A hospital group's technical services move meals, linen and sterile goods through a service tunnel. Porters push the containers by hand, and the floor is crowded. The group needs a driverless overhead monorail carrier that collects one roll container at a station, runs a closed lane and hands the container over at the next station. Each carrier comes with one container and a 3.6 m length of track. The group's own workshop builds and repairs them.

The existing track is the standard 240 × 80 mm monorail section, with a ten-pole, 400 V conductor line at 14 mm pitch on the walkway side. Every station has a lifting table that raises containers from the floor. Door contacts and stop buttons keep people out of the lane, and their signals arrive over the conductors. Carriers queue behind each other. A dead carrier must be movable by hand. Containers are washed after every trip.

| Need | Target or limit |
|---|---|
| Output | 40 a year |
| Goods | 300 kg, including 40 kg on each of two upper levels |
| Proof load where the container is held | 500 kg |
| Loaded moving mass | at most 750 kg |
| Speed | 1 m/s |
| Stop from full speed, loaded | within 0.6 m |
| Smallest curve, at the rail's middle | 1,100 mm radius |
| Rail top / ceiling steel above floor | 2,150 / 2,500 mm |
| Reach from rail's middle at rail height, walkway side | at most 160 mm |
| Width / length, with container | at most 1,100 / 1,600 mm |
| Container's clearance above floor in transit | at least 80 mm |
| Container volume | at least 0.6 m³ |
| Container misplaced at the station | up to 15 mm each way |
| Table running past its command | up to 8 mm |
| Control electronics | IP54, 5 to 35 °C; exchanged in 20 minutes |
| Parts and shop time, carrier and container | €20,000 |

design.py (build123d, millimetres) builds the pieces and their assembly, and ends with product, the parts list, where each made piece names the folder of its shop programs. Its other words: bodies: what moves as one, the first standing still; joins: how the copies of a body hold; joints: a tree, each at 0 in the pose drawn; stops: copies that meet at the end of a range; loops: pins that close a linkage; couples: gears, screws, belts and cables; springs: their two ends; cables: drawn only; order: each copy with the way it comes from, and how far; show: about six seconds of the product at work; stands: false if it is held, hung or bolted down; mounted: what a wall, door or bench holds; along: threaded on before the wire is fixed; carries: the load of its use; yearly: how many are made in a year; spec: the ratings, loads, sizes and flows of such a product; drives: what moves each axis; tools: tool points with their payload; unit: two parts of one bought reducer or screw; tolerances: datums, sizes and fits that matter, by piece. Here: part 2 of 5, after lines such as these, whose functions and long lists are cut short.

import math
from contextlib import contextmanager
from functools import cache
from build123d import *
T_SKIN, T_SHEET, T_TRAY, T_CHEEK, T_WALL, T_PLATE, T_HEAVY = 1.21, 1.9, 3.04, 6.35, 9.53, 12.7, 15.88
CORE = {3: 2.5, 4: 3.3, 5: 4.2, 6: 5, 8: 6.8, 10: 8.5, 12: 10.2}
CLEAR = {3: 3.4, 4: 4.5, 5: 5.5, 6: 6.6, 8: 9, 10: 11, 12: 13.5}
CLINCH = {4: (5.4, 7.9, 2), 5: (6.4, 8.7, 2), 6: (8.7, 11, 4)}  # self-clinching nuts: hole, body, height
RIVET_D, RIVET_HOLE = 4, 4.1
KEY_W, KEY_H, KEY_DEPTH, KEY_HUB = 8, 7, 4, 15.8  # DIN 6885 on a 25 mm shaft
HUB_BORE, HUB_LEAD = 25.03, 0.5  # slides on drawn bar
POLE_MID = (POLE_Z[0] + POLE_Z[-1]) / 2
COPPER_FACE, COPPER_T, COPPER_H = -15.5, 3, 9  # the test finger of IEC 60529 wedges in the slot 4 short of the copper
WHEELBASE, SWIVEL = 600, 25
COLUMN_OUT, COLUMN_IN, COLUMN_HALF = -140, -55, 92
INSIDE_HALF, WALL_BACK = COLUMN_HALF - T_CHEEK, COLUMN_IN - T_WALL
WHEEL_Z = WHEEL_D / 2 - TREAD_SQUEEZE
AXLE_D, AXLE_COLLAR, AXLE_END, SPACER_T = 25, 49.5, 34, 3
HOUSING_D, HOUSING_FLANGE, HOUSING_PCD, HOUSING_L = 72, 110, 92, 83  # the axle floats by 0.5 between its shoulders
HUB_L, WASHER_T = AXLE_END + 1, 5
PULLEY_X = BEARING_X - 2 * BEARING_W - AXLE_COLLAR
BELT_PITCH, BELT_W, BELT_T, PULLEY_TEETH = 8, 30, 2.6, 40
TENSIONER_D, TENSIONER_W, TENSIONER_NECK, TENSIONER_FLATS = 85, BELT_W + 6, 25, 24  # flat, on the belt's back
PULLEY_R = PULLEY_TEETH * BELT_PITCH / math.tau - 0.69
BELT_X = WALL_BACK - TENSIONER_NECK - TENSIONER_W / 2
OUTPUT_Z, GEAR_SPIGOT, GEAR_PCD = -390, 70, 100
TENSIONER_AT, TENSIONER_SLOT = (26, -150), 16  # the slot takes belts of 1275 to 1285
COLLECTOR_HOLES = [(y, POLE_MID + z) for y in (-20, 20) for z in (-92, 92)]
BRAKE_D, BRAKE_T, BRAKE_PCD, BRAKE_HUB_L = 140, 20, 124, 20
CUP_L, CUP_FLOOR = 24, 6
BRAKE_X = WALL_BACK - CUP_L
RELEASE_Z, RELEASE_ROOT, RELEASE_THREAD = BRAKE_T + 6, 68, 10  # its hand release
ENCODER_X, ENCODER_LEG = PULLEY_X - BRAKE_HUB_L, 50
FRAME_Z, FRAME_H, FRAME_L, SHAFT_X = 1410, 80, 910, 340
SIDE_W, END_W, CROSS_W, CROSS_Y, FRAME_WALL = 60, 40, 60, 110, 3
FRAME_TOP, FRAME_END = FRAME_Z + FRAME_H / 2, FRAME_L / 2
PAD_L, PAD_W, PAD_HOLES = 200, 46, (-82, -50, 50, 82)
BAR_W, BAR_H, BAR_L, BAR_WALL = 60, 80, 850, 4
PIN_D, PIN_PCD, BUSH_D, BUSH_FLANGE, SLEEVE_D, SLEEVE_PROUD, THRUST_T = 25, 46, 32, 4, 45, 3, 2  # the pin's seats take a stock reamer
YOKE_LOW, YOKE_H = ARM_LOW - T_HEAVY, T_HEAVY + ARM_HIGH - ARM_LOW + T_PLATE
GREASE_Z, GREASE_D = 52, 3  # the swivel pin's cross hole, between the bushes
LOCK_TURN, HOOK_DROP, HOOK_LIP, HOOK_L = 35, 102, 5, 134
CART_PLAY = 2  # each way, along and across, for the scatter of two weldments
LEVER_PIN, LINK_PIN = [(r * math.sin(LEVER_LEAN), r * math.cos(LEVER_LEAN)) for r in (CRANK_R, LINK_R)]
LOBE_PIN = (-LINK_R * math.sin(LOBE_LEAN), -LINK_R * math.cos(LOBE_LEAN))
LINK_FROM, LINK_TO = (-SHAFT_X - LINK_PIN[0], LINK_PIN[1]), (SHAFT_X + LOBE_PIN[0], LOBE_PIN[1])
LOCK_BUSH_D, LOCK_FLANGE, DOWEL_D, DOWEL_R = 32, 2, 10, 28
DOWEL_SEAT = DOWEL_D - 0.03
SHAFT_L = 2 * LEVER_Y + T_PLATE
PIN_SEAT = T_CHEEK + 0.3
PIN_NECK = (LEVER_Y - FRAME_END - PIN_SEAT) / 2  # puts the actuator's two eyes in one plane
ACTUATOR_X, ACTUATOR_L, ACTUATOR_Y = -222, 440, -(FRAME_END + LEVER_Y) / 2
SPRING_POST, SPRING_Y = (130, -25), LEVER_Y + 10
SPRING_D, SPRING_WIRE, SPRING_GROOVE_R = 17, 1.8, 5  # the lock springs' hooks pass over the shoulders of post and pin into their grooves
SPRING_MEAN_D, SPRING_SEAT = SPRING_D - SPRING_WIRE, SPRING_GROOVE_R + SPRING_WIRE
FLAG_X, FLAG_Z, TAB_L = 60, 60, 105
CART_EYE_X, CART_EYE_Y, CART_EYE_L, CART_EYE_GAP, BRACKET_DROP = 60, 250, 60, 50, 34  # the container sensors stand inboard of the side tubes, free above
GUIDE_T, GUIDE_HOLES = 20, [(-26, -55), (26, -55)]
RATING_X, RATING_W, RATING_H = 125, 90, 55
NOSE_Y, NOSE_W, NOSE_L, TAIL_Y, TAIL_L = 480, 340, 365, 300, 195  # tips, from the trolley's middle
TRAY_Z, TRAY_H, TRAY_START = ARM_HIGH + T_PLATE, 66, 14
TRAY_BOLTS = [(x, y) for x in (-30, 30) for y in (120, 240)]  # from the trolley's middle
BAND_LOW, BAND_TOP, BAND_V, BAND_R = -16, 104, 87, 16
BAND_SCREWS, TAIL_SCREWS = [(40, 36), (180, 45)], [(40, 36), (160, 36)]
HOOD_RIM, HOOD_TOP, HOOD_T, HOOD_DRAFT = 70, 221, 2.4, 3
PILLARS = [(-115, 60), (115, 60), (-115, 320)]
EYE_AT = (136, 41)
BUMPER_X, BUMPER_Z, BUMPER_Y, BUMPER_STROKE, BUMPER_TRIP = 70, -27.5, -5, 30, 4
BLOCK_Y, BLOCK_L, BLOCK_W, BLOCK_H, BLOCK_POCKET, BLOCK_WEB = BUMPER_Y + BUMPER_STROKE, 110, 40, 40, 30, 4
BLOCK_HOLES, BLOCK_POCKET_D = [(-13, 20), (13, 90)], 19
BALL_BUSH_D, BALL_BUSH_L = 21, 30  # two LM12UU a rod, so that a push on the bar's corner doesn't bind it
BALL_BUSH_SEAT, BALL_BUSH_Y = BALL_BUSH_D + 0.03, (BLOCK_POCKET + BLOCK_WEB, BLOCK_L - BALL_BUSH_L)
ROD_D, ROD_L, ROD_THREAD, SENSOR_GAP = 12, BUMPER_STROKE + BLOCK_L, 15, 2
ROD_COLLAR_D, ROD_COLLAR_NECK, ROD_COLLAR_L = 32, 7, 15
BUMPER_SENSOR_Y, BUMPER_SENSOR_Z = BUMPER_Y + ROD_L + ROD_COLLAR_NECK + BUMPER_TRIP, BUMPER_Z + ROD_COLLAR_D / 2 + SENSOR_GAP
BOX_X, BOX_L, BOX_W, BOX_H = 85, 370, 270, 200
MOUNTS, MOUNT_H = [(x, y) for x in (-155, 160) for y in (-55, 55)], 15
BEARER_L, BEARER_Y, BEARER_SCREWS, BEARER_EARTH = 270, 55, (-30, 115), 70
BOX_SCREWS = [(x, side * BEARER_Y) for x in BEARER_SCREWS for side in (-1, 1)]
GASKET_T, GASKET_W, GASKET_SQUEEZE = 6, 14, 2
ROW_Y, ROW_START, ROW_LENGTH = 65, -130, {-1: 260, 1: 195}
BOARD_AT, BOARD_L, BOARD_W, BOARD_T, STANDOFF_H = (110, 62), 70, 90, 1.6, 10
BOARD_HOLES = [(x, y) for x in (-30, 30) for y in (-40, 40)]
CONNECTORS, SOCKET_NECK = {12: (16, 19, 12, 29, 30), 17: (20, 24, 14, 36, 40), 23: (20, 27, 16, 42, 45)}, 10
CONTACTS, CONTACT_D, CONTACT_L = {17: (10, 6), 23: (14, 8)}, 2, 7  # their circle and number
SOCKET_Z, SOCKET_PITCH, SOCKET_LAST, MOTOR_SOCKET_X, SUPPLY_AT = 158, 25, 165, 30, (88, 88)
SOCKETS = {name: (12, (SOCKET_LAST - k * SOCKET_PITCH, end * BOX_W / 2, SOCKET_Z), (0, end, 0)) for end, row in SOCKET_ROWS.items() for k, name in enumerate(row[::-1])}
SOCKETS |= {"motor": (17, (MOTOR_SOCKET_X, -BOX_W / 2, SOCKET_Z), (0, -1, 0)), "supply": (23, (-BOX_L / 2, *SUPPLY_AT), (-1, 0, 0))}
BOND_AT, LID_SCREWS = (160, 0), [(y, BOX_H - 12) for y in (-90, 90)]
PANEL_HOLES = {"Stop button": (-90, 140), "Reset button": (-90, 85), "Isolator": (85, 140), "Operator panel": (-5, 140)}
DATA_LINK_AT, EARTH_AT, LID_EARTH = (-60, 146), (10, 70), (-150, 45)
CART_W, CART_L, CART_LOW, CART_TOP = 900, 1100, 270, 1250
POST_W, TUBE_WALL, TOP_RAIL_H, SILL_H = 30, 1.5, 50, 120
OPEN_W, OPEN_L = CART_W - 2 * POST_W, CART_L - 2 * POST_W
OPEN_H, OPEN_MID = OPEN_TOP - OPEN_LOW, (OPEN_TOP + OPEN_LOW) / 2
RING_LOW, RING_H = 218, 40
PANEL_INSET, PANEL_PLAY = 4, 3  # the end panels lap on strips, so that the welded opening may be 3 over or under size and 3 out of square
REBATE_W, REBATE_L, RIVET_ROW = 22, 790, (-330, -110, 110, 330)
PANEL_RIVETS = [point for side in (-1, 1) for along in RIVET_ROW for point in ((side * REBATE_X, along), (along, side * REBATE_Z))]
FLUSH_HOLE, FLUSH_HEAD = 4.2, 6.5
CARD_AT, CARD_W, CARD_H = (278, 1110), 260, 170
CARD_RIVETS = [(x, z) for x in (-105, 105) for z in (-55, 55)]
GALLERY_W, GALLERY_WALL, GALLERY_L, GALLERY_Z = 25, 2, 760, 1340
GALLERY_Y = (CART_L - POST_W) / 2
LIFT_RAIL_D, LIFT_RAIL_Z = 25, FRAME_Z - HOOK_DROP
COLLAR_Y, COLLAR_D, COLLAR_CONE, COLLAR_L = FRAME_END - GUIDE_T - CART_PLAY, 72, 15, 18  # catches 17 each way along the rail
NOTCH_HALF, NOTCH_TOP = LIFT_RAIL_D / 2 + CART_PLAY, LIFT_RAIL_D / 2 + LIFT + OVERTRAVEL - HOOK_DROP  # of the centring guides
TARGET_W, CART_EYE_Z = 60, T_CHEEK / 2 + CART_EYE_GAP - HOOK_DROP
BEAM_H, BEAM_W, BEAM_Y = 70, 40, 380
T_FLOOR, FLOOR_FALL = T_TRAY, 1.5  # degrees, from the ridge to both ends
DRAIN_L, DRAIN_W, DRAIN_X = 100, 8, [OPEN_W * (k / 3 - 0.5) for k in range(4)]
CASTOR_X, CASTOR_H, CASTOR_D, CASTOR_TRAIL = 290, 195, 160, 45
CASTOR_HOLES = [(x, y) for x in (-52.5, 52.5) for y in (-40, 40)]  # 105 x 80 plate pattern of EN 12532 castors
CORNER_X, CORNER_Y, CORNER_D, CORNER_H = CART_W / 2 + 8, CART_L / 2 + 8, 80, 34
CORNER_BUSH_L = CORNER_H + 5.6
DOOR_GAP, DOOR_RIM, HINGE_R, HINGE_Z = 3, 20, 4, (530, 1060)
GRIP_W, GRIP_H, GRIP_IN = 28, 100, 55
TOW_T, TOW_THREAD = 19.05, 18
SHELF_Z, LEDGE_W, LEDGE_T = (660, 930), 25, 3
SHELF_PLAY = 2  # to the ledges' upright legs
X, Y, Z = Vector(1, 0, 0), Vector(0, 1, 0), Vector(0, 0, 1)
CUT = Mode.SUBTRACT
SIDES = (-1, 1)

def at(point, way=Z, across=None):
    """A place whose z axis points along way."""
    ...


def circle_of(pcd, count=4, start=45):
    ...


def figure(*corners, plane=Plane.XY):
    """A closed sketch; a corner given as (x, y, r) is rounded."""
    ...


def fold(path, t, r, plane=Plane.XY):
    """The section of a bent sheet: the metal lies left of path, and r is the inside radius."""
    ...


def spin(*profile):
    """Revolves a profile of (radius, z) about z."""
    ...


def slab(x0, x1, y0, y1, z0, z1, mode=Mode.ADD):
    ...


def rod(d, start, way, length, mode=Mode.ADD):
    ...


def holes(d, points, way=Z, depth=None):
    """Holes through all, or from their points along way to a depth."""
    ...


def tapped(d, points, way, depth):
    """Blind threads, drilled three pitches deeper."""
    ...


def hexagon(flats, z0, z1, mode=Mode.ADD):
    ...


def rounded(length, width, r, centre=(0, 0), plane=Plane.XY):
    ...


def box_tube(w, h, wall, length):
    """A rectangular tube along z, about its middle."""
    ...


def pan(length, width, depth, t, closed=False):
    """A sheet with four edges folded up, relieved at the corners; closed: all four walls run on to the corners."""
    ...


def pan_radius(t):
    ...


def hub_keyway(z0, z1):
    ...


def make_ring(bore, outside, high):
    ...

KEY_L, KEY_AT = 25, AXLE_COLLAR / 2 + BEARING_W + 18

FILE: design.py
@cache
def make_gearbox_output():
    """Shaft with its spur wheel and dog sleeve, along z from the mounting face."""
    shoulder = PULLEY_X - COLUMN_IN
    with BuildPart() as shaft:
        spin((0, shoulder - AXLE_END), (11.5, shoulder - AXLE_END), (12.49, shoulder - AXLE_END + 1), (12.49, shoulder), (16, shoulder), (16, 5.9), (12.47, 5.9),
             (12.47, 22.2), (16, 22.2), (16, 28), (53.8, 28), (53.8, 50), (30, 50), (20, 60), (20, 104), (27, 104), (27, 118), (16, 118), (16, 131.8),
             (12.47, 131.8), (12.47, 147), (0, 147))
        holes(10, [(0, 0, shoulder - AXLE_END)], Z, 24)
        with BuildSketch(Plane.YZ.offset(AXLE_D / 2 - KEY_DEPTH)):
            with Locations((0, shoulder - 18)):
                SlotOverall(KEY_L + 0.2, KEY_W, rotation=90)
        extrude(amount=KEY_H, mode=CUT)
    return shaft.part


@cache
def make_gearbox_layshaft():
    with BuildPart() as shaft:
        spin((0, 7), (12.47, 7), (12.47, 22.2), (16, 22.2), (16, 26), (35.8, 26), (35.8, 52), (20, 52), (20, 70), (32.8, 70), (32.8, 90), (16, 90),
             (16, 131.8), (12.47, 131.8), (12.47, 147), (0, 147))
    return shaft.part


@cache
def make_gearbox_worm():
    """Along z toward the motor, with the brake disc and the hollow end for the motor's shaft."""
    with BuildPart() as worm:
        spin((0, -75), (9.97, -75), (9.97, -62.8), (11.8, -62.8), (11.8, 62.8), (9.97, 62.8), (9.97, 86), (42, 86), (42, 91), (13, 91), (13, 133),
             (7, 133), (7, 103), (0, 103))
    return worm.part


@cache
def make_brake_magnet():
    with BuildPart() as magnet:
        spin((16, 91.3), (44, 91.3), (44, 98), (40, 98), (40, 100), (48, 100), (48, 128), (16, 128))
    return magnet.part


MOTOR_L = 220


@cache
def make_motor_housing():
    """Along z from its flange; the terminal box is on +x."""
    with BuildPart() as housing:
        spin((0, 0), (70, 0), (70, 10), (62, 10), (62, 165), (69, 165), (69, MOTOR_L, 12), (0, MOTOR_L))
        with Locations((0, 0, 88)), PolarLocations(65, 24):
            Box(10, 3, 140)
        slab(58, 112, -40, 40, 70, 150)
        holes(112, [(0, 0, 15)], Z, 140)
        holes(130, [(0, 0, 170)], Z, MOTOR_L - 174)
        holes(15, [(0, 0, 0)], Z, 170)
        holes(12, [(x, y, MOTOR_L - 4) for x, y in circle_of(84, 12, 0) + circle_of(44, 6, 0)], Z, 4)
    return housing.part


@cache
def make_motor_stator():
    with BuildPart() as stator:
        spin((35, 50), (38, 50), (38, 26, 6), (53, 26, 6), (53, 50), (56, 50), (56, 120), (53, 120), (53, 144, 6), (38, 144, 6), (38, 120), (35, 120))
    return stator.part


@cache
def make_motor_rotor():
    with BuildPart() as rotor:
        spin((0, -30), (7, -30), (7, 0), (7.47, 0), (7.47, 15.2), (10, 15.2), (10, 42), (32, 42), (34.7, 50), (34.7, 120), (32, 128), (10, 128), (10, 154.8),
             (7.47, 154.8), (7.47, 176), (56, 176), (56, 179), (14, 179), (14, 200), (0, 200))
        with Locations((0, 0, 189)), PolarLocations(34.5, 8):
            Box(43, 2.5, 20)
    return rotor.part


@cache
def make_pulley(flanged=True):
    """From the face that bears on the shoulder, along z. The upper one guides the belt; the lower one is plain, so that the belt slides on."""
    middle, half = PULLEY_X - BELT_X, BELT_W / 2 + 2
    with BuildPart() as pulley:
        rod(2 * PULLEY_R, (0, 0, middle - half), Z, 2 * half)
        holes(5.4, circle_of(2 * PULLEY_R - 1.4, PULLEY_TEETH, 0))
        if flanged:
            for z in (middle - half - 1.5, middle + half):
                rod(2 * PULLEY_R + 8, (0, 0, z), Z, 1.5)
        rod(32, (0, 0, 0), Z, middle)
        holes(78, [(0, 0, middle)], Z, BELT_W)
        rod(50, (0, 0, middle), Z, HUB_L - middle)
        Hole(AXLE_D / 2)
        hub_keyway(0, HUB_L)
    return pulley.part


def belt_line(out):
    """The belt's loop at a distance outside its inner face, in the trolley's y and z."""
    top, low, idler = Vector(0, WHEEL_Z), Vector(0, OUTPUT_Z), Vector(*TENSIONER_AT)
    r, back = PULLEY_R + out, TENSIONER_D / 2 + BELT_T - out

    def toward(pulley, side):
        line = idler - pulley
        return line.normalized().rotate(Axis.Z, side * math.degrees(math.acos((r + back) / line.length)))

    up, down = toward(top, 1), toward(low, -1)
    with BuildSketch() as loop:
        with BuildLine():
            ThreePointArc(top + up * r, top + Y * r, top - X * r)
            Line(top - X * r, low - X * r)
            ThreePointArc(low - X * r, low - Y * r, low + down * r)
            Line(low + down * r, idler - down * back)
            ThreePointArc(idler - down * back, idler - (up + down).normalized() * back, idler - up * back)
            Line(idler - up * back, top + up * r)
        make_face()
    return Plane.YZ * loop.sketch


@cache
def make_belt():
    with BuildPart() as belt:
        extrude(belt_line(BELT_T), amount=BELT_W / 2, both=True)
        extrude(belt_line(0), amount=BELT_W / 2, both=True, mode=CUT)
    return belt.part


# ---------------------------------------------------------------- idler: brake, encoder and collectors

BRAKE_HOLES = circle_of(BRAKE_PCD, 3, 0)


@cache
def make_brake_cup():
    """Its floor, z = 0, lies on the wall under the bearing housing's screws, and is centred on that housing; its rim carries the brake."""
    pilot, inside, outside = HOUSING_D / 2 + 0.03, HOUSING_FLANGE / 2, BRAKE_D / 2 - 1
    with BuildPart() as cup:
        spin((pilot + 0.5, 0), (outside - 0.5, 0), (outside, 0.5), (outside, CUP_L - 0.5), (outside - 0.5, CUP_L), (inside + 0.5, CUP_L), (inside, CUP_L - 0.5),
             (inside, CUP_FLOOR, 1.5), (pilot, CUP_FLOOR), (pilot, 0.5))
        holes(CLEAR[8], circle_of(HOUSING_PCD))
        tapped(6, [(x, y, CUP_L) for x, y in BRAKE_HOLES], -Z, 12)
    return cup.part


@cache
def make_axle_brake_magnet():
    """From its friction plate, z = 0; armature, springs and coil are drawn as one with the magnet, and released"""
    with BuildPart() as magnet:
        rod(BRAKE_D, (0, 0, 0), Z, 3)
        rod(BRAKE_D, (0, 0, 6.2), Z, BRAKE_T - 6.2)
        for x, y in BRAKE_HOLES:
            rod(13, (x, y, 0), Z, BRAKE_T)  # the screws draw up on these spacers, which set the air gap
        slab(-8, 8, -RELEASE_ROOT, -46, BRAKE_T, RELEASE_Z + 6)
        Hole(22)
        holes(CLEAR[6], BRAKE_HOLES)
        holes(6, [(-ENCODER_LEG, 0, BRAKE_T)], -Z, 9)
        holes(6, [(0, -RELEASE_ROOT, RELEASE_Z)], Y, RELEASE_THREAD + 2)
    return magnet.part


@cache
def make_axle_brake_disc():
    """With its keyed hub, from the face that bears on the bearing's inner ring."""
    plate = PULLEY_X - BRAKE_X + 3
    with BuildPart() as disc:
        rod(32, (0, 0, 0), Z, 2)
        rod(40, (0, 0, 2), Z, BRAKE_HUB_L - 2)
        rod(108, (0, 0, plate + 0.1), Z, 3)
        Hole(AXLE_D / 2)
        hub_keyway(0, BRAKE_HUB_L)
    return disc.part


@cache
def make_release_lever():
    with BuildPart() as lever:  # held over, it lifts the brake for pushing the carrier; it is drawn at rest and fixed
        spin((0, -RELEASE_THREAD), (3, -RELEASE_THREAD), (3, 36), (7, 40), (7, 60, 5), (0, 60))
    return lever.part


ENCODER_BORE = HUB_L - BRAKE_HUB_L


@cache
def make_encoder_hub():
    """A blind hollow shaft on the axle's key; the end screw draws it and the brake's hub against the bearing."""
    with BuildPart() as hub:
        rod(38, (0, 0, 0), Z, ENCODER_BORE + WASHER_T)
        Hole(CLEAR[10] / 2)
        holes(AXLE_D, [(0, 0, 0)], Z, ENCODER_BORE)
        hub_keyway(0, ENCODER_BORE)
    return hub.part


@cache
def make_encoder_body():
    """Its torque leg reaches down, along -x, and lies on the brake's back."""
    brake = ENCODER_X - BRAKE_X + BRAKE_T
    with BuildPart() as body:
        rod(76, (0, 0, 2), Z, 25)
        slab(-30, -8 - ENCODER_LEG, -9, 9, brake, brake + 3)
        Hole(19.04)
        holes(CLEAR[6], [(-ENCODER_LEG, 0)])
    return body.part


COLLECTOR_BACK, SHOE_T, SHOE_BACK = -104, 4.5, COPPER_FACE - 3.5


@cache
def make_collector_base():
    with BuildPart() as base:
        slab(COLLECTOR_BACK - 14, COLLECTOR_BACK, -30, 30, -84, 84)
        for side in SIDES:
            slab(COLLECTOR_BACK - 14, WALL_BACK, -30, 30, side * 78, side * 84)
            slab(WALL_BACK - 5, WALL_BACK, -30, 30, side * 78, side * 101)
        holes(CLEAR[6], [(0, y, z - POLE_MID) for y, z in COLLECTOR_HOLES], X)
    return base.part


@cache
def make_collector_arm():
    """Its insulating blade reaches into the slot, so that no live metal stands out. A sprung link that follows the conductor by 10 each way, drawn fixed"""
    with BuildPart() as arm:
        extrude(figure((COLLECTOR_BACK, 2), (-90, 2), (-42, 32), (-34, 32), (-34, 58), (-44, 58), (-92, 26), (COLLECTOR_BACK, 26)), amount=5, both=True)
        extrude(figure((-88, 10), (-48, 36), (-48, 48), (-88, 21)), amount=5, both=True, mode=CUT)
        slab(-34, SHOE_BACK, 25, 65, -SHOE_T / 2, SHOE_T / 2)
    return arm.part


@cache
def make_collector_shoe():
    with BuildPart() as shoe:
        extrude(figure((SHOE_BACK, 25), (COPPER_FACE, 29), (COPPER_FACE, 61), (SHOE_BACK, 65)), amount=SHOE_T / 2, both=True)
    return shoe.part


@cache
def make_junction_box():
    """Its back is on z = 0, its length along y."""
    with BuildPart() as box:
        extrude(rounded(46, 90, 6), amount=40, dir=Z)
        chamfer(box.edges().group_by(Axis.Z)[-1], 3)
        rod(20, (0, -45, 22), -Y, 18)
        holes(CLEAR[5], [(0, -32), (0, 32)], Z, 40)
        holes(10, [(0, -32, 10), (0, 32, 10)], Z, 30)
    return box.part


# ---------------------------------------------------------------- load bar and swivels


@cache
def make_load_bar():
    with BuildPart() as bar:
        box_tube(BAR_W, BAR_H, BAR_WALL, BAR_L)
        holes(SLEEVE_D, [(0, 0, side * WHEELBASE / 2) for side in SIDES], Y)
    return bar.part


SLEEVE_L = BAR_H + 2 * SLEEVE_PROUD


@cache
def make_swivel_sleeve():
    bore, outside = BUSH_D / 2, SLEEVE_D / 2 - 0.1
    with BuildPart() as sleeve:
        spin((bore + 0.5, 0), (outside - 0.5, 0), (outside, 0.5), (outside, SLEEVE_L - 0.5), (outside - 0.5, SLEEVE_L), (bore + 0.5, SLEEVE_L),
             (bore, SLEEVE_L - 0.5), (bore, 0.5))
    return sleeve.part


@cache
def make_swivel_bush():
    """z = 0 is under its flange."""
    bore, fit = PIN_D / 2 + 0.03, BUSH_D / 2 + 0.035  # the bore closes to H8 as it is pressed in
    with BuildPart() as bush:
        spin((bore + 0.5, -26), (fit - 0.5, -26), (fit, -24.5), (fit, 0), (25, 0), (25, BUSH_FLANGE), (bore + 0.5, BUSH_FLANGE), (bore, BUSH_FLANGE - 0.5), (bore, -25.5))
    return bush.part


PIN_L = YOKE_H - 1
NIPPLE_THREAD, GREASE_DEPTH = 10, 6 + GREASE_Z + GREASE_D


@cache
def make_swivel_pin():
    fit = PIN_D / 2 - 0.02  # H8/f7
    with BuildPart() as pin:
        spin((0, -6), (29, -6), (30, -5), (30, 0), (fit, 0), (fit, PIN_L - 2), (fit - 1, PIN_L), (2.3, PIN_L), (0, PIN_L - 4))  # with its centre hole
        holes(CLEAR[6], circle_of(PIN_PCD, 2, 0))
        holes(10, [(0, 0, -6)], Z, NIPPLE_THREAD)
        holes(CORE[10], [(0, 0, -6)], Z, GREASE_DEPTH)
        holes(GREASE_D, [(0, 0, GREASE_Z)], X)
    return pin.part


@cache
def make_load_pad():
    with BuildPart() as pad:
        extrude(rounded(PAD_L, PAD_W, 6), amount=T_PLATE, dir=Z)
        holes(CLEAR[12], [(x, 0) for x in PAD_HOLES])
    return pad.part


@cache
def make_frame_pad():
    with BuildPart() as pad:
        extrude(rounded(PAD_L, PAD_W, 6), amount=T_HEAVY, dir=Z)
        holes(12, [(x, 0) for x in PAD_HOLES])
    return pad.part


@cache
def make_box_bearer():
    with BuildPart() as bearer:
        extrude(rounded(BEARER_L, 36, 6), amount=T_WALL, dir=Z)
        holes(CLEAR[6], [(x, 0) for x in BEARER_SCREWS])
        holes(6, [(BEARER_EARTH, 0)])
    return bearer.part


# ---------------------------------------------------------------- gripping frame and lock


@cache
def make_side_tube():
    with BuildPart() as tube:
        box_tube(SIDE_W, FRAME_H, FRAME_WALL, FRAME_L)
    return tube.part


@cache
def make_end_tube():
    with BuildPart() as tube:
        box_tube(END_W, FRAME_H, FRAME_WALL, 2 * SHAFT_X - SIDE_W)
        holes(5, [(0, -FRAME_H / 2, 0)], Y, FRAME_WALL)  # vent
    return tube.part


@cache
def make_cross_tube():
    with BuildPart() as tube:
        box_tube(CROSS_W, FRAME_H, FRAME_WALL, 2 * SHAFT_X - SIDE_W)
        holes(5, [(0, -FRAME_H / 2, 0)], Y, FRAME_WALL)  # vent
    return tube.part


@cache
def make_end_plate():
    w, h = SIDE_W / 2, FRAME_H / 2
    with BuildPart() as plate:
        right = [(NOTCH_HALF - 5, NOTCH_TOP + 4, 6), (NOTCH_HALF + 2, -72, 3), (36, -72, 6), (36, -h - 8), (w, -h), (w, h, 5)]  # relieved over the lifting rail
        extrude(figure(*right, *[(-x, *rest) for x, *rest in right[::-1]]), amount=T_PLATE, dir=Z)
        Hole(LOCK_BUSH_D / 2)
        holes(DOWEL_SEAT, [(0, DOWEL_R)])
        holes(6, GUIDE_HOLES)
    return plate.part


@cache
def make_lock_bush():
    bore, fit = AXLE_D / 2 + 0.19, LOCK_BUSH_D / 2 + 0.04  # the shaft is drawn bar, so the play is in the bush; 0.3 remain when it is pressed in, for seats welded in line
    with BuildPart() as bush:
        spin((bore + 0.5, -18), (fit - 0.5, -18), (fit, -16.5), (fit, 0), (20, 0), (20, LOCK_FLANGE), (bore + 0.5, LOCK_FLANGE), (bore, LOCK_FLANGE - 0.5), (bore, -17.5))
    return bush.part


LOCK_KEY = {"short": 12, "long": KEY_L}  # square-ended, so that each hub has 12 of flank: 69 MPa at the peak torque
LOCK_KEYWAY = {kind: length + KEY_W / 2 + 0.2 for kind, length in LOCK_KEY.items()}


@cache
def make_lock_shaft():
    """From the end that carries only a hook, z = 0, to the end with hook and lever."""
    with BuildPart() as shaft:
        rod(AXLE_D, (0, 0, 0), Z, SHAFT_L)
        chamfer(shaft.edges().filter_by(GeomType.CIRCLE), 0.3)
        for z, way, length in ((0, Z, LOCK_KEYWAY["short"]), (SHAFT_L, -Z, LOCK_KEYWAY["long"])):
            tapped(10, [(0, 0, z)], way, 23)
            with BuildSketch(Plane.YZ.offset(AXLE_D / 2 - KEY_DEPTH)):
                with Locations((0, z)):
                    SlotOverall(2 * length, KEY_W, rotation=90)
            extrude(amount=KEY_H, mode=CUT)
    return shaft.part


@cache
def make_lock_hook():
    """About its shaft; x points away from the rail, and the lip undercuts the container's lifting rail."""
    throat = LIFT_RAIL_D / 2 + 1
    seat = Vector(0, 1 - HOOK_DROP)
    lip = seat.Y - throat + HOOK_LIP
    with BuildPart() as hook:
        extrude(figure((42, 0), (42, -HOOK_L, 26), (-22, -HOOK_L, 16), (-22, lip, 3), (0, lip), (0, seat.Y), (throat + CART_PLAY, seat.Y),
                       (throat + CART_PLAY, NOTCH_TOP + 5, 8), (-30, -57, 10), (-42, -38, 10), (-42, 0)), amount=T_PLATE, dir=Z)
        rod(84, (0, 0, 0), Z, T_PLATE)
        with BuildSketch(), Locations(seat):
            SlotCenterToCenter(2 * CART_PLAY, 2 * throat)
        extrude(amount=T_PLATE, mode=CUT)
        with BuildSketch():
            with BuildLine(mode=Mode.PRIVATE) as track:
                CenterArc((0, 0), DOWEL_R, 90.4 - LOCK_TURN, LOCK_TURN - 0.8)
            SlotArc(track.edge(), DOWEL_D + 0.4)  # its ends are the lock's hard stops
        extrude(amount=T_PLATE, mode=CUT)
        Hole(HUB_BORE / 2)
        slab(-KEY_W / 2, KEY_W / 2, -KEY_HUB, 0, 0, T_PLATE, CUT)
        holes(8, [LOBE_PIN])
    return hook.part


@cache
def make_lock_lever(lead=HUB_LEAD):
    with BuildPart() as lever:
        with BuildSketch():
            Circle(26)
            with Locations((LEVER_PIN[0] * 1.15, LEVER_PIN[1] * 1.15)):
                Circle(16)
            ends = Vector(*LEVER_PIN) * 1.15
            lean = math.degrees(math.acos(10 / ends.length))
            ways = [ends.normalized().rotate(Axis.Z, side * lean) for side in SIDES]
            Polygon(ways[0] * 26, ends + ways[0] * 16, ends + ways[1] * 16, ways[1] * 26, align=None)
        extrude(amount=T_PLATE)
        Hole(HUB_BORE / 2)
        if lead:
            chamfer([edge for edge in lever.edges().filter_by(GeomType.CIRCLE) if edge.is_closed], lead)
        slab(-KEY_W / 2, KEY_W / 2, -KEY_HUB, 0, 0, T_PLATE, CUT)
        holes(8, [LEVER_PIN, LINK_PIN])
    return lever.part


@cache
def make_lock_link():
    (x0, z0), (x1, z1) = LINK_FROM, LINK_TO
    with BuildPart() as link:
        with BuildSketch():
            with Locations(((x0 + x1) / 2, (z0 + z1) / 2)):
                SlotCenterToCenter(math.dist(LINK_FROM, LINK_TO), 26, rotation=math.degrees(math.atan2(z1 - z0, x1 - x0)))
            add(figure((FLAG_X - 11, -6), (FLAG_X + 11, -10), (FLAG_X + 11, FLAG_Z + 14, 4), (FLAG_X - 11, FLAG_Z + 14, 4)))  # flag for the lock's sensors
        extrude(amount=T_CHEEK)
        holes(10, [LINK_FROM, LINK_TO])
    return link.part


PIN_THREAD, PIN_FLATS = 11.5, 14


def shoulder_pin(neck):
    """M8 below z = 0, set with thread lock; a neck, a seat of 10 for an eye, and a groove for its clip."""
    groove = neck + PIN_SEAT
    spin((0, -PIN_THREAD), (3.2, -PIN_THREAD), (4, 0.8 - PIN_THREAD), (4, -2.5), (3.1, -2), (3.1, 0), (6.5, 0), (6.5, neck), (4.975, neck), (4.975, groove),
         (4, groove), (4, groove + 1.1), (4.975, groove + 1.1), (4.975, groove + 2.4), (4.5, groove + 2.9), (0, groove + 2.9))
    hexagon(PIN_FLATS, 0, 6)


@cache
def make_link_pin():
    with BuildPart() as pin:
        shoulder_pin(PIN_NECK)
    return pin.part


@cache
def make_spring_pin():
    with BuildPart() as pin:
        shoulder_pin(PIN_NECK + T_PLATE)
        revolve(figure((SPRING_GROOVE_R, 8.4), (7, 8.4), (7, 11.6), (SPRING_GROOVE_R, 11.6), plane=Plane.XZ), Axis.Z, mode=CUT)
    return pin.part


@cache
def make_spring_post():
    middle = SPRING_Y - FRAME_END
    with BuildPart() as post:
        spin((0, 0), (6.5, 0), (6.5, middle - 1.6), (SPRING_GROOVE_R, middle - 1.6), (SPRING_GROOVE_R, middle + 1.6), (6.5, middle + 1.6),
             (6.5, middle + 5), (5.5, middle + 6), (0, middle + 6))
    return post.part


SPRING_L = math.dist(SPRING_POST, LINK_TO) + 2 * SPRING_SEAT


@cache
def make_lock_spring():
    """Along z, and measured over its hooks, which lie in the grooves of post and pin. The coils are drawn as their envelope"""
    r = SPRING_MEAN_D / 2
    with BuildPart() as spring:
        rod(SPRING_D, (0, 0, SPRING_MEAN_D), Z, SPRING_L - 2 * SPRING_MEAN_D)
        holes(SPRING_D - 2 * SPRING_WIRE, [(0, 0, 0)], Z, SPRING_L)
        for end, way in ((Z * SPRING_WIRE / 2, Z), (Z * (SPRING_L - SPRING_WIRE / 2), -Z)):
            with BuildLine() as hook:
                ThreePointArc(end + (way + X) * r, end, end + (way - X) * r)
                Line(end + (way - X) * r, end + (2 * way - X) * r)
            with BuildSketch(Plane(end + (way + X) * r, z_dir=way)):
                Circle(SPRING_WIRE / 2 - 0.01)
            sweep(path=hook.wire())
    return spring.part


@cache
def make_actuator_lug():
    with BuildPart() as lug:
        extrude(figure((-24, 0), (24, 0), (14, 42, 10), (-14, 42, 10)), amount=T_PLATE, dir=Z)
        holes(8, [(0, LEVER_PIN[1] - FRAME_H / 2)])
    return lug.part


@cache
def make_actuator_body():
    """From its rear eye, along x."""
    with BuildPart() as body:
        extrude(figure((-11, -11, 8), (20, -11), (20, 11), (-11, 11, 8), plane=Plane.XZ), amount=T_CHEEK / 2, both=True)
        extrude(rounded(105, 98, 10, (70, 31), Plane.XZ.offset(-12)), amount=44, dir=-Y)
        rod(26, (100, 0, 0), X, ACTUATOR_L - 100)
        rod(40, (100, -10, 52), X, 95)
        rod(34, (ACTUATOR_L - 16, 0, 0), X, 16)  # the wiper's cap
        rod(30, (178, 0, 0), X, 12)  # the strap that ties the motor's end to the tube
        rod(44, (178, -10, 52), X, 12)
        slab(178, 190, -12, 0, 0, 52)
        for x in (32, 70, 108):
            for z in (-4, 66):
                rod(9, (x, -32, z), -Y, 3)
        holes(10, [(0, 0, 0)], Y)
        holes(18, [(ACTUATOR_L, 0, 0)], -X, 150)
    return body.part


ACTUATOR_SPAN = SHAFT_X + LEVER_PIN[0] - ACTUATOR_X


@cache
def make_actuator_rod():
    with BuildPart() as push:
        rod(17.9, (ACTUATOR_L - 100, 0, 0), X, ACTUATOR_SPAN - ACTUATOR_L + 100 - 22)
        extrude(figure((ACTUATOR_SPAN - 24, -8), (ACTUATOR_SPAN + 11, -11, 8), (ACTUATOR_SPAN + 11, 11, 8), (ACTUATOR_SPAN - 24, 8), plane=Plane.XZ),
                amount=T_CHEEK / 2, both=True)
        holes(10, [(ACTUATOR_SPAN, 0, 0)], Y)
    return push.part


@cache
def make_sensor_tab():
    """About its slot, in which the switching point is set; it reaches along +y to where it is welded."""
    with BuildPart() as tab:
        extrude(figure((-15, -15, 6), (15, -15, 6), (15, TAB_L - 15), (-15, TAB_L - 15)), amount=T_CHEEK, dir=Z)
        with BuildSketch():
            SlotOverall(16, 12.5)
        extrude(amount=T_CHEEK, mode=CUT)
    return tab.part


@cache
def make_sensor_bracket():
    """About its sensor; its upright leg, at +x, lies on the side tube's inner face."""
    back = CART_EYE_X - SIDE_W / 2
    with BuildPart() as bracket:
        extrude(fold([(-18, -BRACKET_DROP), (back, -BRACKET_DROP), (back, 0)], T_TRAY, pan_radius(T_TRAY), Plane.XZ), amount=18, both=True)
        holes(18.5, [(0, 0)])
    return bracket.part


@cache
def make_centring_guide():
    """Its notch straddles the lifting rail; the notch's end is met only by a station table that fails to stop."""
    right = [(NOTCH_HALF, NOTCH_TOP, 10), (NOTCH_HALF, -HOOK_DROP - 3), (32, -118), (42, -118, 4), (42, -43, 4)]
    with BuildPart() as guide:
        extrude(figure(*right, *[(-x, *rest) for x, *rest in right[::-1]]), amount=GUIDE_T, dir=Z)
        holes(CLEAR[6], GUIDE_HOLES)
    return guide.part


# ---------------------------------------------------------------- nose, tail and bumpers

TRAY_HALF = NOSE_W / 2 - T_SHEET


def tray(start, end, tip, screws):
    """A channel on the trolley's upper arm, which carries a bumper's two guide blocks and its two sensors."""
    section = fold([(-TRAY_HALF, TRAY_H), (-TRAY_HALF, 0), (TRAY_HALF, 0), (TRAY_HALF, TRAY_H)], T_TRAY, pan_radius(T_TRAY), Plane.XZ.offset(-start))
    extrude(section, amount=end - start, dir=Y)
    holes(CLEAR[8], [(x, tip - y) for x, y in TRAY_BOLTS])
    holes(CLEAR[6], [(side * BUMPER_X + x, BLOCK_Y + y) for side in SIDES for x, y in BLOCK_HOLES])
    holes(12.5, [(side * BUMPER_X, BUMPER_SENSOR_Y) for side in SIDES])
    holes(CLINCH[6][0], [(0, y, z) for y, z in screws], X)


@cache
def make_nose_tray():
    r = pan_radius(T_TRAY)
    with BuildPart() as nose:
        tray(TRAY_START + r + 1.5 * T_TRAY, NOSE_L + 10, NOSE_Y, BAND_SCREWS)
        extrude(fold([(TRAY_START, TRAY_H), (TRAY_START, 0), (40, 0)], T_TRAY, r, Plane.YZ), amount=TRAY_HALF - r - 1.5 * T_TRAY, both=True)
        holes(18.5, [(EYE_AT[0], TRAY_START, EYE_AT[1])], Y, T_TRAY)
        holes(CLEAR[6], PILLARS)
    return nose.part


@cache
def make_tail_tray():
    with BuildPart() as tail:
        tray(TRAY_START, TAIL_L, TAIL_Y, TAIL_SCREWS)
    return tail.part


@cache
def make_nose_band():
    half = NOSE_W / 2
    side = figure((0, BAND_LOW), (20, BAND_LOW), (NOSE_L, 44, 6), (NOSE_L, 173, 6), (190, 160, 60), (20, BAND_TOP), (0, BAND_TOP), plane=Plane.YZ)
    with BuildPart() as band:
        extrude(fold([(-half, NOSE_L), (-half, 0), (half, 0), (half, NOSE_L)], T_SHEET, BAND_R), amount=200, both=True)
        extrude(side, amount=NOSE_W, both=True, mode=Mode.INTERSECT)
        extrude(figure((20 - half, BAND_TOP), (0, BAND_V, 60), (half - 20, BAND_TOP), plane=Plane.XZ), amount=T_SHEET, dir=Y, mode=CUT)
        holes(CLEAR[6], [(0, y, z) for y, z in BAND_SCREWS], X)
        holes(20, [(EYE_AT[0], 0, EYE_AT[1])], Y)
    return band.part


def hood_form(wall, length=NOSE_L + 120, below=0):
    """The hood's body, smaller by wall all round; it runs on past the open rear end."""
    with BuildPart() as form:
        grow = below * math.tan(math.radians(HOOD_DRAFT)) - wall
        with BuildSketch(Plane.XY.offset(HOOD_RIM - below)):
            with Locations((0, length / 2 + 2.5)):
                RectangleRounded(NOSE_W - 5 + 2 * grow, length + 2 * grow, 40 + grow)
        extrude(amount=HOOD_TOP - HOOD_RIM + below - wall, taper=HOOD_DRAFT)
        fillet(form.edges().group_by(Axis.Z)[-1], 26 - wall)
    return form.part


@cache
def make_nose_hood():
    with BuildPart() as hood:
        add(hood_form(0))
        add(hood_form(HOOD_T, below=1), mode=CUT)
        slab(-NOSE_W, NOSE_W, NOSE_L, 2 * NOSE_L, 0, 2 * HOOD_TOP, CUT)
        holes(8, PILLARS)
    return hood.part


PILLAR_L, PILLAR_FLATS = HOOD_TOP - HOOD_T - T_TRAY, 13


@cache
def make_hood_pillar():
    with BuildPart() as pillar:
        hexagon(PILLAR_FLATS, 0, PILLAR_L)
        tapped(6, [(0, 0, 0)], Z, 12)
        tapped(6, [(0, 0, PILLAR_L)], -Z, 12)
    return pillar.part


TAIL_LOW, TAIL_TOP = -14, 196


@cache
def make_tail_housing():
    half, r = NOSE_W / 2, pan_radius(T_SHEET)
    relief = r + 1.5 * T_SHEET
    with BuildPart() as housing:
        extrude(fold([(-half, TAIL_L), (-half, 0), (half, 0), (half, TAIL_L)], T_SHEET, r, Plane.XY.offset(TAIL_LOW)), amount=TAIL_TOP - TAIL_LOW - relief, dir=Z)
        extrude(fold([(TAIL_L, TAIL_TOP), (0, TAIL_TOP), (0, TAIL_LOW)], T_SHEET, r, Plane.YZ), amount=half - relief, both=True)
        slab(-half, half, relief + T_SHEET, TAIL_L, TAIL_TOP - T_SHEET, TAIL_TOP)
        for side in SIDES:
            slab(side * half, side * (half - T_SHEET), relief + T_SHEET, TAIL_L, TAIL_LOW, TAIL_TOP - T_SHEET - 0.6)
        holes(CLEAR[6], [(0, y, z) for y, z in TAIL_SCREWS], X)
    return housing.part


def make_rating_plate():
    with BuildPart() as plate:
        extrude(rounded(RATING_W, RATING_H, 3), amount=1, dir=Z)
    return plate.part


def make_reflector():
    with BuildPart() as reflector:
        extrude(rounded(100, 100, 6), amount=4, dir=Z)
    return reflector.part


BUMPER_H, BUMPER_T, RUBBER_T, COUNTERSINK_D = 20, 12, 14, 13.5


@cache
def make_bumper_bar():
    with BuildPart() as bar:
        slab(-NOSE_W / 2, NOSE_W / 2, -BUMPER_T, 0, -BUMPER_H / 2, BUMPER_H / 2)
        with Locations(*[at((side * BUMPER_X, -BUMPER_T, 0), -Y) for side in SIDES]):
            CounterSinkHole(CLEAR[6] / 2, COUNTERSINK_D / 2, counter_sink_angle=90)
    return bar.part


@cache
def make_bumper_rubber():
    with BuildPart() as rubber:
        extrude(figure((0, -BUMPER_H / 2), (0, BUMPER_H / 2), (-RUBBER_T, BUMPER_H / 2, 8), (-RUBBER_T, -BUMPER_H / 2, 8), plane=Plane.YZ), amount=NOSE_W / 2, both=True)
        rod(8, (-NOSE_W / 2, -RUBBER_T / 2, 0), X, NOSE_W, CUT)
    return rubber.part


@cache
def make_bumper_rod():
    """Hardened and ground shaft, h6."""
    with BuildPart() as pin:
        rod(ROD_D, (0, 0, 0), Z, ROD_L)
        chamfer(pin.edges(), 0.3)
        tapped(6, [(0, 0, 0)], Z, ROD_THREAD)
        tapped(6, [(0, 0, ROD_L)], -Z, ROD_THREAD)
    return pin.part


@cache
def make_rod_collar():
    """Its neck stops the rod against the block. At rest its rim damps the sensor, so a lost collar or a broken lead stops the carrier too."""
    rim, neck = ROD_COLLAR_D / 2, BALL_BUSH_D / 2 + 1.5
    with BuildPart() as collar:
        spin((CLEAR[6] / 2, 0), (neck, 0), (neck, ROD_COLLAR_NECK), (rim, ROD_COLLAR_NECK), (rim, ROD_COLLAR_L - 0.5), (rim - 0.5, ROD_COLLAR_L), (CLEAR[6] / 2, ROD_COLLAR_L))
    return collar.part


@cache
def make_ball_bush():
    with BuildPart() as bush:
        rod(BALL_BUSH_D, (0, 0, 0), Z, BALL_BUSH_L)
        chamfer(bush.edges(), 0.5)
        Hole(ROD_D / 2 + 0.02)  # its balls are drawn as a plain bore
    return bush.part

@cache
def make_bumper_block():
    """Hangs under z = 0, from its front face along y."""
    with BuildPart() as block:
        slab(-BLOCK_W / 2, BLOCK_W / 2, 0, BLOCK_L, -BLOCK_H, 0)
        holes(ROD_D + 1, [(0, 0, BUMPER_Z)], Y)
        holes(BLOCK_POCKET_D, [(0, 0, BUMPER_Z)], Y, BLOCK_POCKET)
        holes(BALL_BUSH_SEAT, [(0, BLOCK_L, BUMPER_Z)], -Y, BLOCK_L - BALL_BUSH_Y[0])
        tapped(6, BLOCK_HOLES, -Z, 15)
    return block.part


@cache
def make_bumper_spring():
    return make_ring(14.3, 17.5, BUMPER_STROKE + BLOCK_POCKET)  # drawn as its envelope


# ---------------------------------------------------------------- control box


@cache
def make_control_box():
    """Floor, front and rear wall; the two ends are welded in all round."""
    half = BOX_W / 2
    with BuildPart() as box:
        extrude(fold([(-half, BOX_H), (-half, 0), (half, 0), (half, BOX_H)], T_SHEET, pan_radius(T_SHEET), Plane.YZ), amount=BOX_L / 2, both=True)
        holes(CLEAR[6], MOUNTS)
        holes(CLINCH[6][0], BOX_SCREWS)
        holes(5, [BOND_AT])
        for size, point, way in SOCKETS.values():
            if way[1]:
                holes(CONNECTORS[size][0] + 0.3, [point], -Vector(way), T_SHEET)
    return box.part


def box_end():
    """It lies on z = 0 with the box's y and z as its x and y."""
    half, r = BOX_W / 2 - T_SHEET, pan_radius(T_SHEET)
    extrude(figure((-half, T_SHEET, r), (half, T_SHEET, r), (half, BOX_H), (-half, BOX_H)), amount=T_SHEET, dir=Z)
    holes(CLINCH[5][0], LID_SCREWS)


@cache
def make_box_panel_end():
    with BuildPart() as end:
        box_end()
        holes(22.5, PANEL_HOLES.values())  # 22 mm panel holes of IEC 60947-5-1
        holes(CONNECTORS[23][0] + 0.3, [SUPPLY_AT])
        holes(5, [EARTH_AT])
    return end.part


@cache
def make_box_link_end():
    with BuildPart() as end:
        box_end()
        holes(18.5, [DATA_LINK_AT])
    return end.part


LID_PLAY, LID_TOP = 0.1, BOX_H + GASKET_T - GASKET_SQUEEZE + T_SHEET  # the lid's short skirts spring over the box's ends


@cache
def make_box_lid():
    with BuildPart() as lid:
        pan(BOX_L + 2 * T_SHEET + 2 * LID_PLAY, BOX_W + 2 * T_SHEET + GASKET_W, 26, T_SHEET)  # its open corners lie outside the gasket's seat
        holes(CLEAR[5], [(0, y, LID_TOP - z) for y, z in LID_SCREWS], X)
        holes(5, [(LID_EARTH[0], -LID_EARTH[1])])
    return lid.part


@cache
def make_lid_gasket():
    length, width = BOX_L, BOX_W + GASKET_W - 2 * T_SHEET
    with BuildPart() as gasket:
        extrude(rounded(length, width, 3), amount=GASKET_T, dir=Z)
        extrude(rounded(length - 2 * GASKET_W, width - 2 * GASKET_W, 3), amount=GASKET_T, dir=Z, mode=CUT)
    return gasket.part


def row_screws(side):
    return [(ROW_START + 15, side * ROW_Y), (ROW_START + ROW_LENGTH[side] - 15, side * ROW_Y)]


@cache
def make_electrical_plate():
    with BuildPart() as plate:
        extrude(figure((-170, -120, 5), (175, -120, 5), (175, 120, 5), (-170, 120, 5)), amount=T_SHEET, dir=Z)
        holes(CLEAR[6], MOUNTS)
        holes(CLINCH[4][0], row_screws(-1) + row_screws(1))
        holes(4.2, [(BOARD_AT[0] + x, BOARD_AT[1] + y) for x, y in BOARD_HOLES])
    return plate.part


@cache
def make_rubber_mount():
    with BuildPart() as mount:
        spin((0, -10), (3, -10), (3, 0), (10, 0), (10, MOUNT_H), (3, MOUNT_H), (3, 6), (0, 6))
    return mount.part


DIN_H = 7.5


@cache
def make_mounting_rail(length):
    """35 x 7.5 top hat to EN 60715, along x."""
    half = [(12.5, 1), (12.5, DIN_H), (17.5, DIN_H), (17.5, DIN_H - 1), (13.5, DIN_H - 1), (13.5, 0)]
    with BuildPart() as rail:
        extrude(figure(*half, *[(-y, z) for y, z in half[::-1]], plane=Plane.YZ), amount=length, dir=X)
        holes(CLEAR[4], [(15, 0), (length - 15, 0)])
    return rail.part


# name: row, start along x, width, length, height, poles on each terminal step
DEVICES = {"Circuit breaker": (-1, -120, 54, 84, 70, 3), "Contactor": (-1, -61, 45, 70, 76, 4), "Power supply": (-1, -11, 40, 100, 105, 3),
           "Frequency converter": (-1, 45, 72, 108, 120, 6), "Terminal strip": (1, -128, 52, 56, 44, 10), "Controller": (1, -74, 90, 100, 72, 12),
           "Safety relay": (1, 18, 45, 98, 105, 8)}


@cache
def make_device(name):
    """A unit that clips on the mounting rail, with a step of screw terminals on either side."""
    width, length, height, poles = DEVICES[name][2:]
    half = [(17.5, DIN_H), (17.5, DIN_H - 1), (16.8, DIN_H - 1), (17.8, 3), (length / 2, 3), (length / 2, height - 18), (length / 2 - 16, height - 18), (length / 2 - 16, height)]
    with BuildPart() as device:
        extrude(figure(*half, *[(-y, z) for y, z in half[::-1]], plane=Plane.YZ), amount=width, dir=X)
        holes(3.5, [(width * (k + 0.5) / poles, side * (length / 2 - 5), height - 18) for k in range(poles) for side in SIDES], -Z, 4)
    return device.part


@cache
def make_lock_board():
    with BuildPart() as board:
        extrude(rounded(BOARD_L, BOARD_W, 2), amount=BOARD_T, dir=Z)
        holes(3.2, BOARD_HOLES)
    return board.part


@cache
def make_socket(size):
    """The wall's outside is z = 0; the threaded neck goes through it, and the flange seals."""
    neck, flats, high = CONNECTORS[size][:3]
    with BuildPart() as socket:
        rod(neck, (0, 0, 0), -Z, SOCKET_NECK)
        hexagon(flats, 0, 4)
        rod(size + 3, (0, 0, 4), Z, high - 4)
        holes(size, [(0, 0, high)], -Z, 8)
    return socket.part


@cache
def make_plug(size):
    """As it sits in its socket, with the cable toward -y; its coupling screw is drawn as one with it"""
    high, reach, leg = CONNECTORS[size][2:]
    with BuildPart() as plug:
        spin((0, high - 7), (size / 2 - 0.5, high - 7), (size / 2, high - 6.5), (size / 2, high), (size / 2 + 1.5, high), (size / 2 + 1.5, high + 8),
             (size / 2 + 0.5, high + 9), (size / 2 + 0.5, reach + size / 2 + 1, 3), (0, reach + size / 2 + 1))
        rod(size - 2, (0, 0, reach), -Y, leg)
    return plug.part


def contact_pins(size, z, way):
    for x, y in circle_of(*CONTACTS[size]):
        rod(CONTACT_D, (x, y, z), way, CONTACT_L)


def contact_sleeves(size, z, way):
    """They lie behind the insulator's face, out of a finger's reach."""
    holes(CONTACT_D + 0.1, [(x, y, z) for x, y in circle_of(*CONTACTS[size])], way, CONTACT_L)


@cache
def make_supply_inlet():
    with BuildPart() as inlet:
        add(make_socket(23))
        contact_pins(23, CONNECTORS[23][2] - 8, Z)
    return inlet.part


@cache
def make_supply_coupler():
    with BuildPart() as coupler:
        add(make_plug(23))
        contact_sleeves(23, CONNECTORS[23][2] - 7, Z)
    return coupler.part


@cache
def make_motor_socket():
    with BuildPart() as socket:
        add(make_socket(17))
        contact_sleeves(17, CONNECTORS[17][2] - 8, -Z)
    return socket.part


@cache
def make_motor_plug():
    with BuildPart() as plug:
        add(make_plug(17))
        contact_pins(17, CONNECTORS[17][2] - 7, -Z)
    return plug.part


@cache
def make_panel_unit(name):
    """The panel's face is z = 0; the threaded neck goes through its 22 mm hole. The gasket that it comes with is drawn as one with it"""
    with BuildPart() as unit:
        rod(22, (0, 0, 0), -Z, 16)
        rod(19, (0, 0, -16), -Z, 24)
        if name == "Stop button":
            spin((0, 0), (15, 0), (15, 12), (11, 12), (11, 20), (20, 20), (20, 32, 6), (0, 32))
        elif name == "Reset button":
            spin((0, 0), (15, 0), (15, 9, 2), (11, 9), (11, 11, 1), (0, 11))
        elif name == "Isolator":
            extrude(rounded(48, 48, 4), amount=8, dir=Z)
            rod(36, (0, 0, 8), Z, 6)
            slab(-5, 5, -20, 20, 14, 28)
        else:
            extrude(rounded(100, 60, 4), amount=10, dir=Z)
            slab(-42, 18, -22, 22, 9, 10, CUT)
            for y in (-16, 0, 16):
                rod(10, (34, y, 10), Z, 1.5)
    return unit.part


# ---------------------------------------------------------------- container


def cart_tube(w, h, length, wall=TUBE_WALL):
    with BuildPart() as tube:
        box_tube(w, h, wall, length)
    return tube.part


@cache
def make_corner_post():
    return cart_tube(POST_W, POST_W, CART_TOP - RING_LOW)


@cache
def make_top_end_rail():
    return cart_tube(POST_W, TOP_RAIL_H, OPEN_W)


@cache
def make_top_side_rail():
    return cart_tube(POST_W, TOP_RAIL_H, OPEN_L)


@cache
def make_end_sill():
    return cart_tube(POST_W, SILL_H, OPEN_W)


@cache
def make_side_sill():
    return cart_tube(POST_W, SILL_H, OPEN_L)


@cache
def make_floor_beam():
    return cart_tube(BEAM_W, BEAM_H, OPEN_W)


def mitred_tube(inside):
    """One side of the bumper ring; +x is outward."""
    with BuildPart() as tube:
        box_tube(POST_W, RING_H, TUBE_WALL, inside + 2 * POST_W)
        extrude(figure((-POST_W / 2, -inside / 2), (POST_W / 2, -inside / 2 - POST_W), (POST_W / 2, inside / 2 + POST_W), (-POST_W / 2, inside / 2), plane=Plane.XZ),
                amount=RING_H, both=True, mode=Mode.INTERSECT)
    return tube.part


@cache
def make_ring_end():
    return mitred_tube(CART_W)


@cache
def make_ring_side():
    return mitred_tube(CART_L)


GALLERY_POST_L = GALLERY_Z - GALLERY_W / 2 - CART_TOP


@cache
def make_gallery_post():
    return cart_tube(GALLERY_W, GALLERY_W, GALLERY_POST_L, GALLERY_WALL)


@cache
def make_gallery_bar():
    return cart_tube(GALLERY_W, GALLERY_W, GALLERY_L, GALLERY_WALL)


LIFT_RAIL_L = 2 * GALLERY_Y - GALLERY_W


@cache
def make_lifting_rail():
    with BuildPart() as bar:
        rod(LIFT_RAIL_D, (0, 0, 0), Z, LIFT_RAIL_L)
    return bar.part


@cache
def make_locating_collar():
    """Its cone leads the carrier's centring guide down beside it."""
    bore = LIFT_RAIL_D / 2 + 0.15
    with BuildPart() as collar:
        spin((bore, 0), (19, 0), (COLLAR_D / 2, COLLAR_CONE), (COLLAR_D / 2, COLLAR_L), (bore, COLLAR_L))
    return collar.part


@cache
def make_sensor_target():
    """About the lifting rail's axis; it reaches inboard, along +x, under the carrier's container sensor"""
    root, tip, half = LIFT_RAIL_D / 2, CART_EYE_X + TARGET_W / 2, TARGET_W / 2
    with BuildPart() as target:
        extrude(figure((root, -half), (tip, -half, 12), (tip, half, 12), (root, half)), amount=T_CHEEK / 2, both=True)
    return target.part


LEDGE_L = OPEN_W + 16


@cache
def make_shelf_ledge():
    with BuildPart() as ledge:
        extrude(figure((0, 0), (LEDGE_W, 0), (LEDGE_W, LEDGE_T), (LEDGE_T, LEDGE_T), (LEDGE_T, LEDGE_W), (0, LEDGE_W)), amount=LEDGE_L / 2, both=True)
    return ledge.part


@cache
def make_floor_sheet():
    """Creased along x to a ridge; the half toward -y lies on z = 0. Wash water leaves by the notches in its two low edges."""
    fall = math.radians(FLOOR_FALL)
    half = (OPEN_L / 2 - T_FLOOR * math.sin(fall)) / math.cos(fall)
    with BuildPart() as floor:
        extrude(fold([(-half, 0), (0, 0), (half * math.cos(2 * fall), -half * math.sin(2 * fall))], T_FLOOR, pan_radius(T_FLOOR), Plane.YZ), amount=OPEN_W / 2, both=True)
        for plane, edge in ((Plane.XY, -half), (Plane.XY.rotated((-2 * FLOOR_FALL, 0, 0)), half)):
            for x in DRAIN_X:
                extrude(rounded(DRAIN_L, 2 * DRAIN_W, 4, (x, edge), plane), amount=2 * T_FLOOR, both=True, mode=CUT)
    return floor.part


@cache
def make_roof_sheet():
    with BuildPart() as roof:
        pan(OPEN_W, OPEN_L, DOOR_RIM, T_SKIN)
    return roof.part


@cache
def make_side_wall():
    with BuildPart() as wall:
        pan(OPEN_L, OPEN_H, DOOR_RIM, T_SKIN)
    return wall.part


DOOR_W = OPEN_L / 2 - 2 * DOOR_GAP


@cache
def make_door():
    with BuildPart() as door:
        pan(DOOR_W, OPEN_H - 2 * DOOR_GAP, DOOR_RIM, T_SKIN, closed=True)
        extrude(rounded(GRIP_W, GRIP_H, 4, (DOOR_W / 2 - GRIP_IN, 0)), amount=T_SKIN, dir=Z, mode=CUT)
    return door.part


@cache
def make_door_grip():
    """Snaps into the door from outside, z = 0."""
    half = GRIP_W / 2 - 0.1
    with BuildPart() as grip:
        extrude(rounded(GRIP_W + 8, GRIP_H + 8, 7), amount=2, dir=-Z)
        extrude(rounded(2 * half, GRIP_H - 0.2, 4), amount=16, dir=Z)
        for side in SIDES:
            extrude(figure((side * (half - 1), T_SKIN + 0.05), (side * (half + 0.6), T_SKIN + 0.05), (side * half, 5), (side * (half - 1), 5), plane=Plane.XZ), amount=10, both=True)
        extrude(rounded(2 * half - 3, GRIP_H - 3.2, 2.5, plane=Plane.XY.offset(14.5)), amount=17, dir=-Z, mode=CUT)
    return grip.part


@cache
def make_end_panel():
    """Its face is on z = 0; seen from outside, x points left."""
    with BuildPart() as panel:
        extrude(rounded(OPEN_W - 2 * PANEL_PLAY, OPEN_H - 2 * PANEL_PLAY, 6), amount=T_SHEET, dir=Z)
        with Locations(*[at((x, y, 0), -Z) for x, y in PANEL_RIVETS]):
            CounterSinkHole(FLUSH_HOLE / 2, FLUSH_HEAD / 2, counter_sink_angle=90)
        holes(RIVET_HOLE, [(-CARD_AT[0] - x, CARD_AT[1] + z - OPEN_MID) for x, z in CARD_RIVETS])
    return panel.part


@cache
def make_rebate_strip():
    """Stitch welded from behind into the end's opening; its holes are drilled through the panel's when that lies in place."""
    with BuildPart() as strip:
        slab(-REBATE_L / 2, REBATE_L / 2, -REBATE_W / 2, REBATE_W / 2, 0, T_SHEET)
        holes(FLUSH_HOLE, [(x, 0) for x in RIVET_ROW])
    return strip.part


@cache
def make_card_holder():
    with BuildPart() as holder:
        pan(CARD_W, CARD_H, 10, T_SKIN)
        holes(RIVET_HOLE, CARD_RIVETS)
    return holder.part


@cache
def make_shelf():
    with BuildPart() as shelf:
        pan(OPEN_W - 2 * (REBATE_W + SHELF_PLAY), OPEN_L - 2 * (LEDGE_T + SHELF_PLAY), 25, T_SHEET)
    return shelf.part


@cache
def make_castor_plate():
    with BuildPart() as plate:
        extrude(rounded(140, 110, 8), amount=T_WALL, dir=Z)
        holes(8, CASTOR_HOLES)
    return plate.part


@cache
def make_castor_head():
    with BuildPart() as head:
        extrude(rounded(135, 105, 10), amount=4, dir=-Z)
        spin((0, -4), (36, -4), (36, -14), (10, -14), (10, -22.1), (18, -22.1), (18, -26), (0, -26))
        holes(CLEAR[8], CASTOR_HOLES)
    return head.part


CASTOR_AXLE = CASTOR_D / 2 - CASTOR_H


@cache
def make_castor_fork():
    with BuildPart() as fork:
        rod(80, (0, 0, -14), -Z, 8)
        for side in SIDES:
            extrude(figure((-30, -20), (30, -20), (CASTOR_TRAIL + 20, CASTOR_AXLE - 16, 14), (CASTOR_TRAIL - 18, CASTOR_AXLE - 16, 14), plane=Plane.YZ.offset(side * 22.3)),
                    amount=3, dir=side * X)
        rod(12, (-28, CASTOR_TRAIL, CASTOR_AXLE), X, 56)
        holes(20.1, [(0, 0, -14)], -Z, 8)
    return fork.part


@cache
def make_castor_wheel():
    r = CASTOR_D / 2
    half = [(6.05, 22), (18, 22), (22, 8), (r - 16, 8), (r - 12, 20), (r, 20, 5)]
    with BuildPart() as wheel:
        spin(*half, *[(x, -z, *rest) for x, z, *rest in half[::-1]])
    return wheel.part


@cache
def make_corner_plate():
    """About the roller's axis; +x and +y point outward."""
    with BuildPart() as plate:
        extrude(figure((20, 20, 12), (-55, 20, 5), (-55, -20, 5), (-20, -55, 5), (20, -55, 5)), amount=T_PLATE, dir=-Z)
        Hole(5)
    return plate.part


@cache
def make_corner_bush():
    with BuildPart() as bush:
        spin((5.25, 0), (9.4, 0), (9.9, -0.5), (9.9, -CORNER_H - 0.6), (15, -CORNER_H - 0.6), (15, -CORNER_BUSH_L), (5.25, -CORNER_BUSH_L))
    return bush.part


@cache
def make_corner_roller():
    r = CORNER_D / 2
    with BuildPart() as roller:
        spin((10, 0), (r, 0, 6), (r, -CORNER_H, 6), (10, -CORNER_H))
    return roller.part


@cache
def make_tow_plate():
    with BuildPart() as plate:
        extrude(rounded(90, 40, 6), amount=TOW_T, dir=-Z)
        Hole(6)
    return plate.part


@cache
def make_tow_pin():
    """The station's floor conveyor takes the container by it; it is set with thread lock."""
    with BuildPart() as pin:
        spin((0, TOW_THREAD), (5, TOW_THREAD), (6, TOW_THREAD - 1), (6, 3.5), (4.7, 2.65), (4.7, 0), (34, 0), (35, -1), (35, -28), (33, -30), (18, -30), (18, -74),
             (13, -79), (0, -79))
        holes(10, [(0, 0, -15)], X)  # for a tommy bar
    return pin.part


HINGE_H, HINGE_LEAF = 60, 24
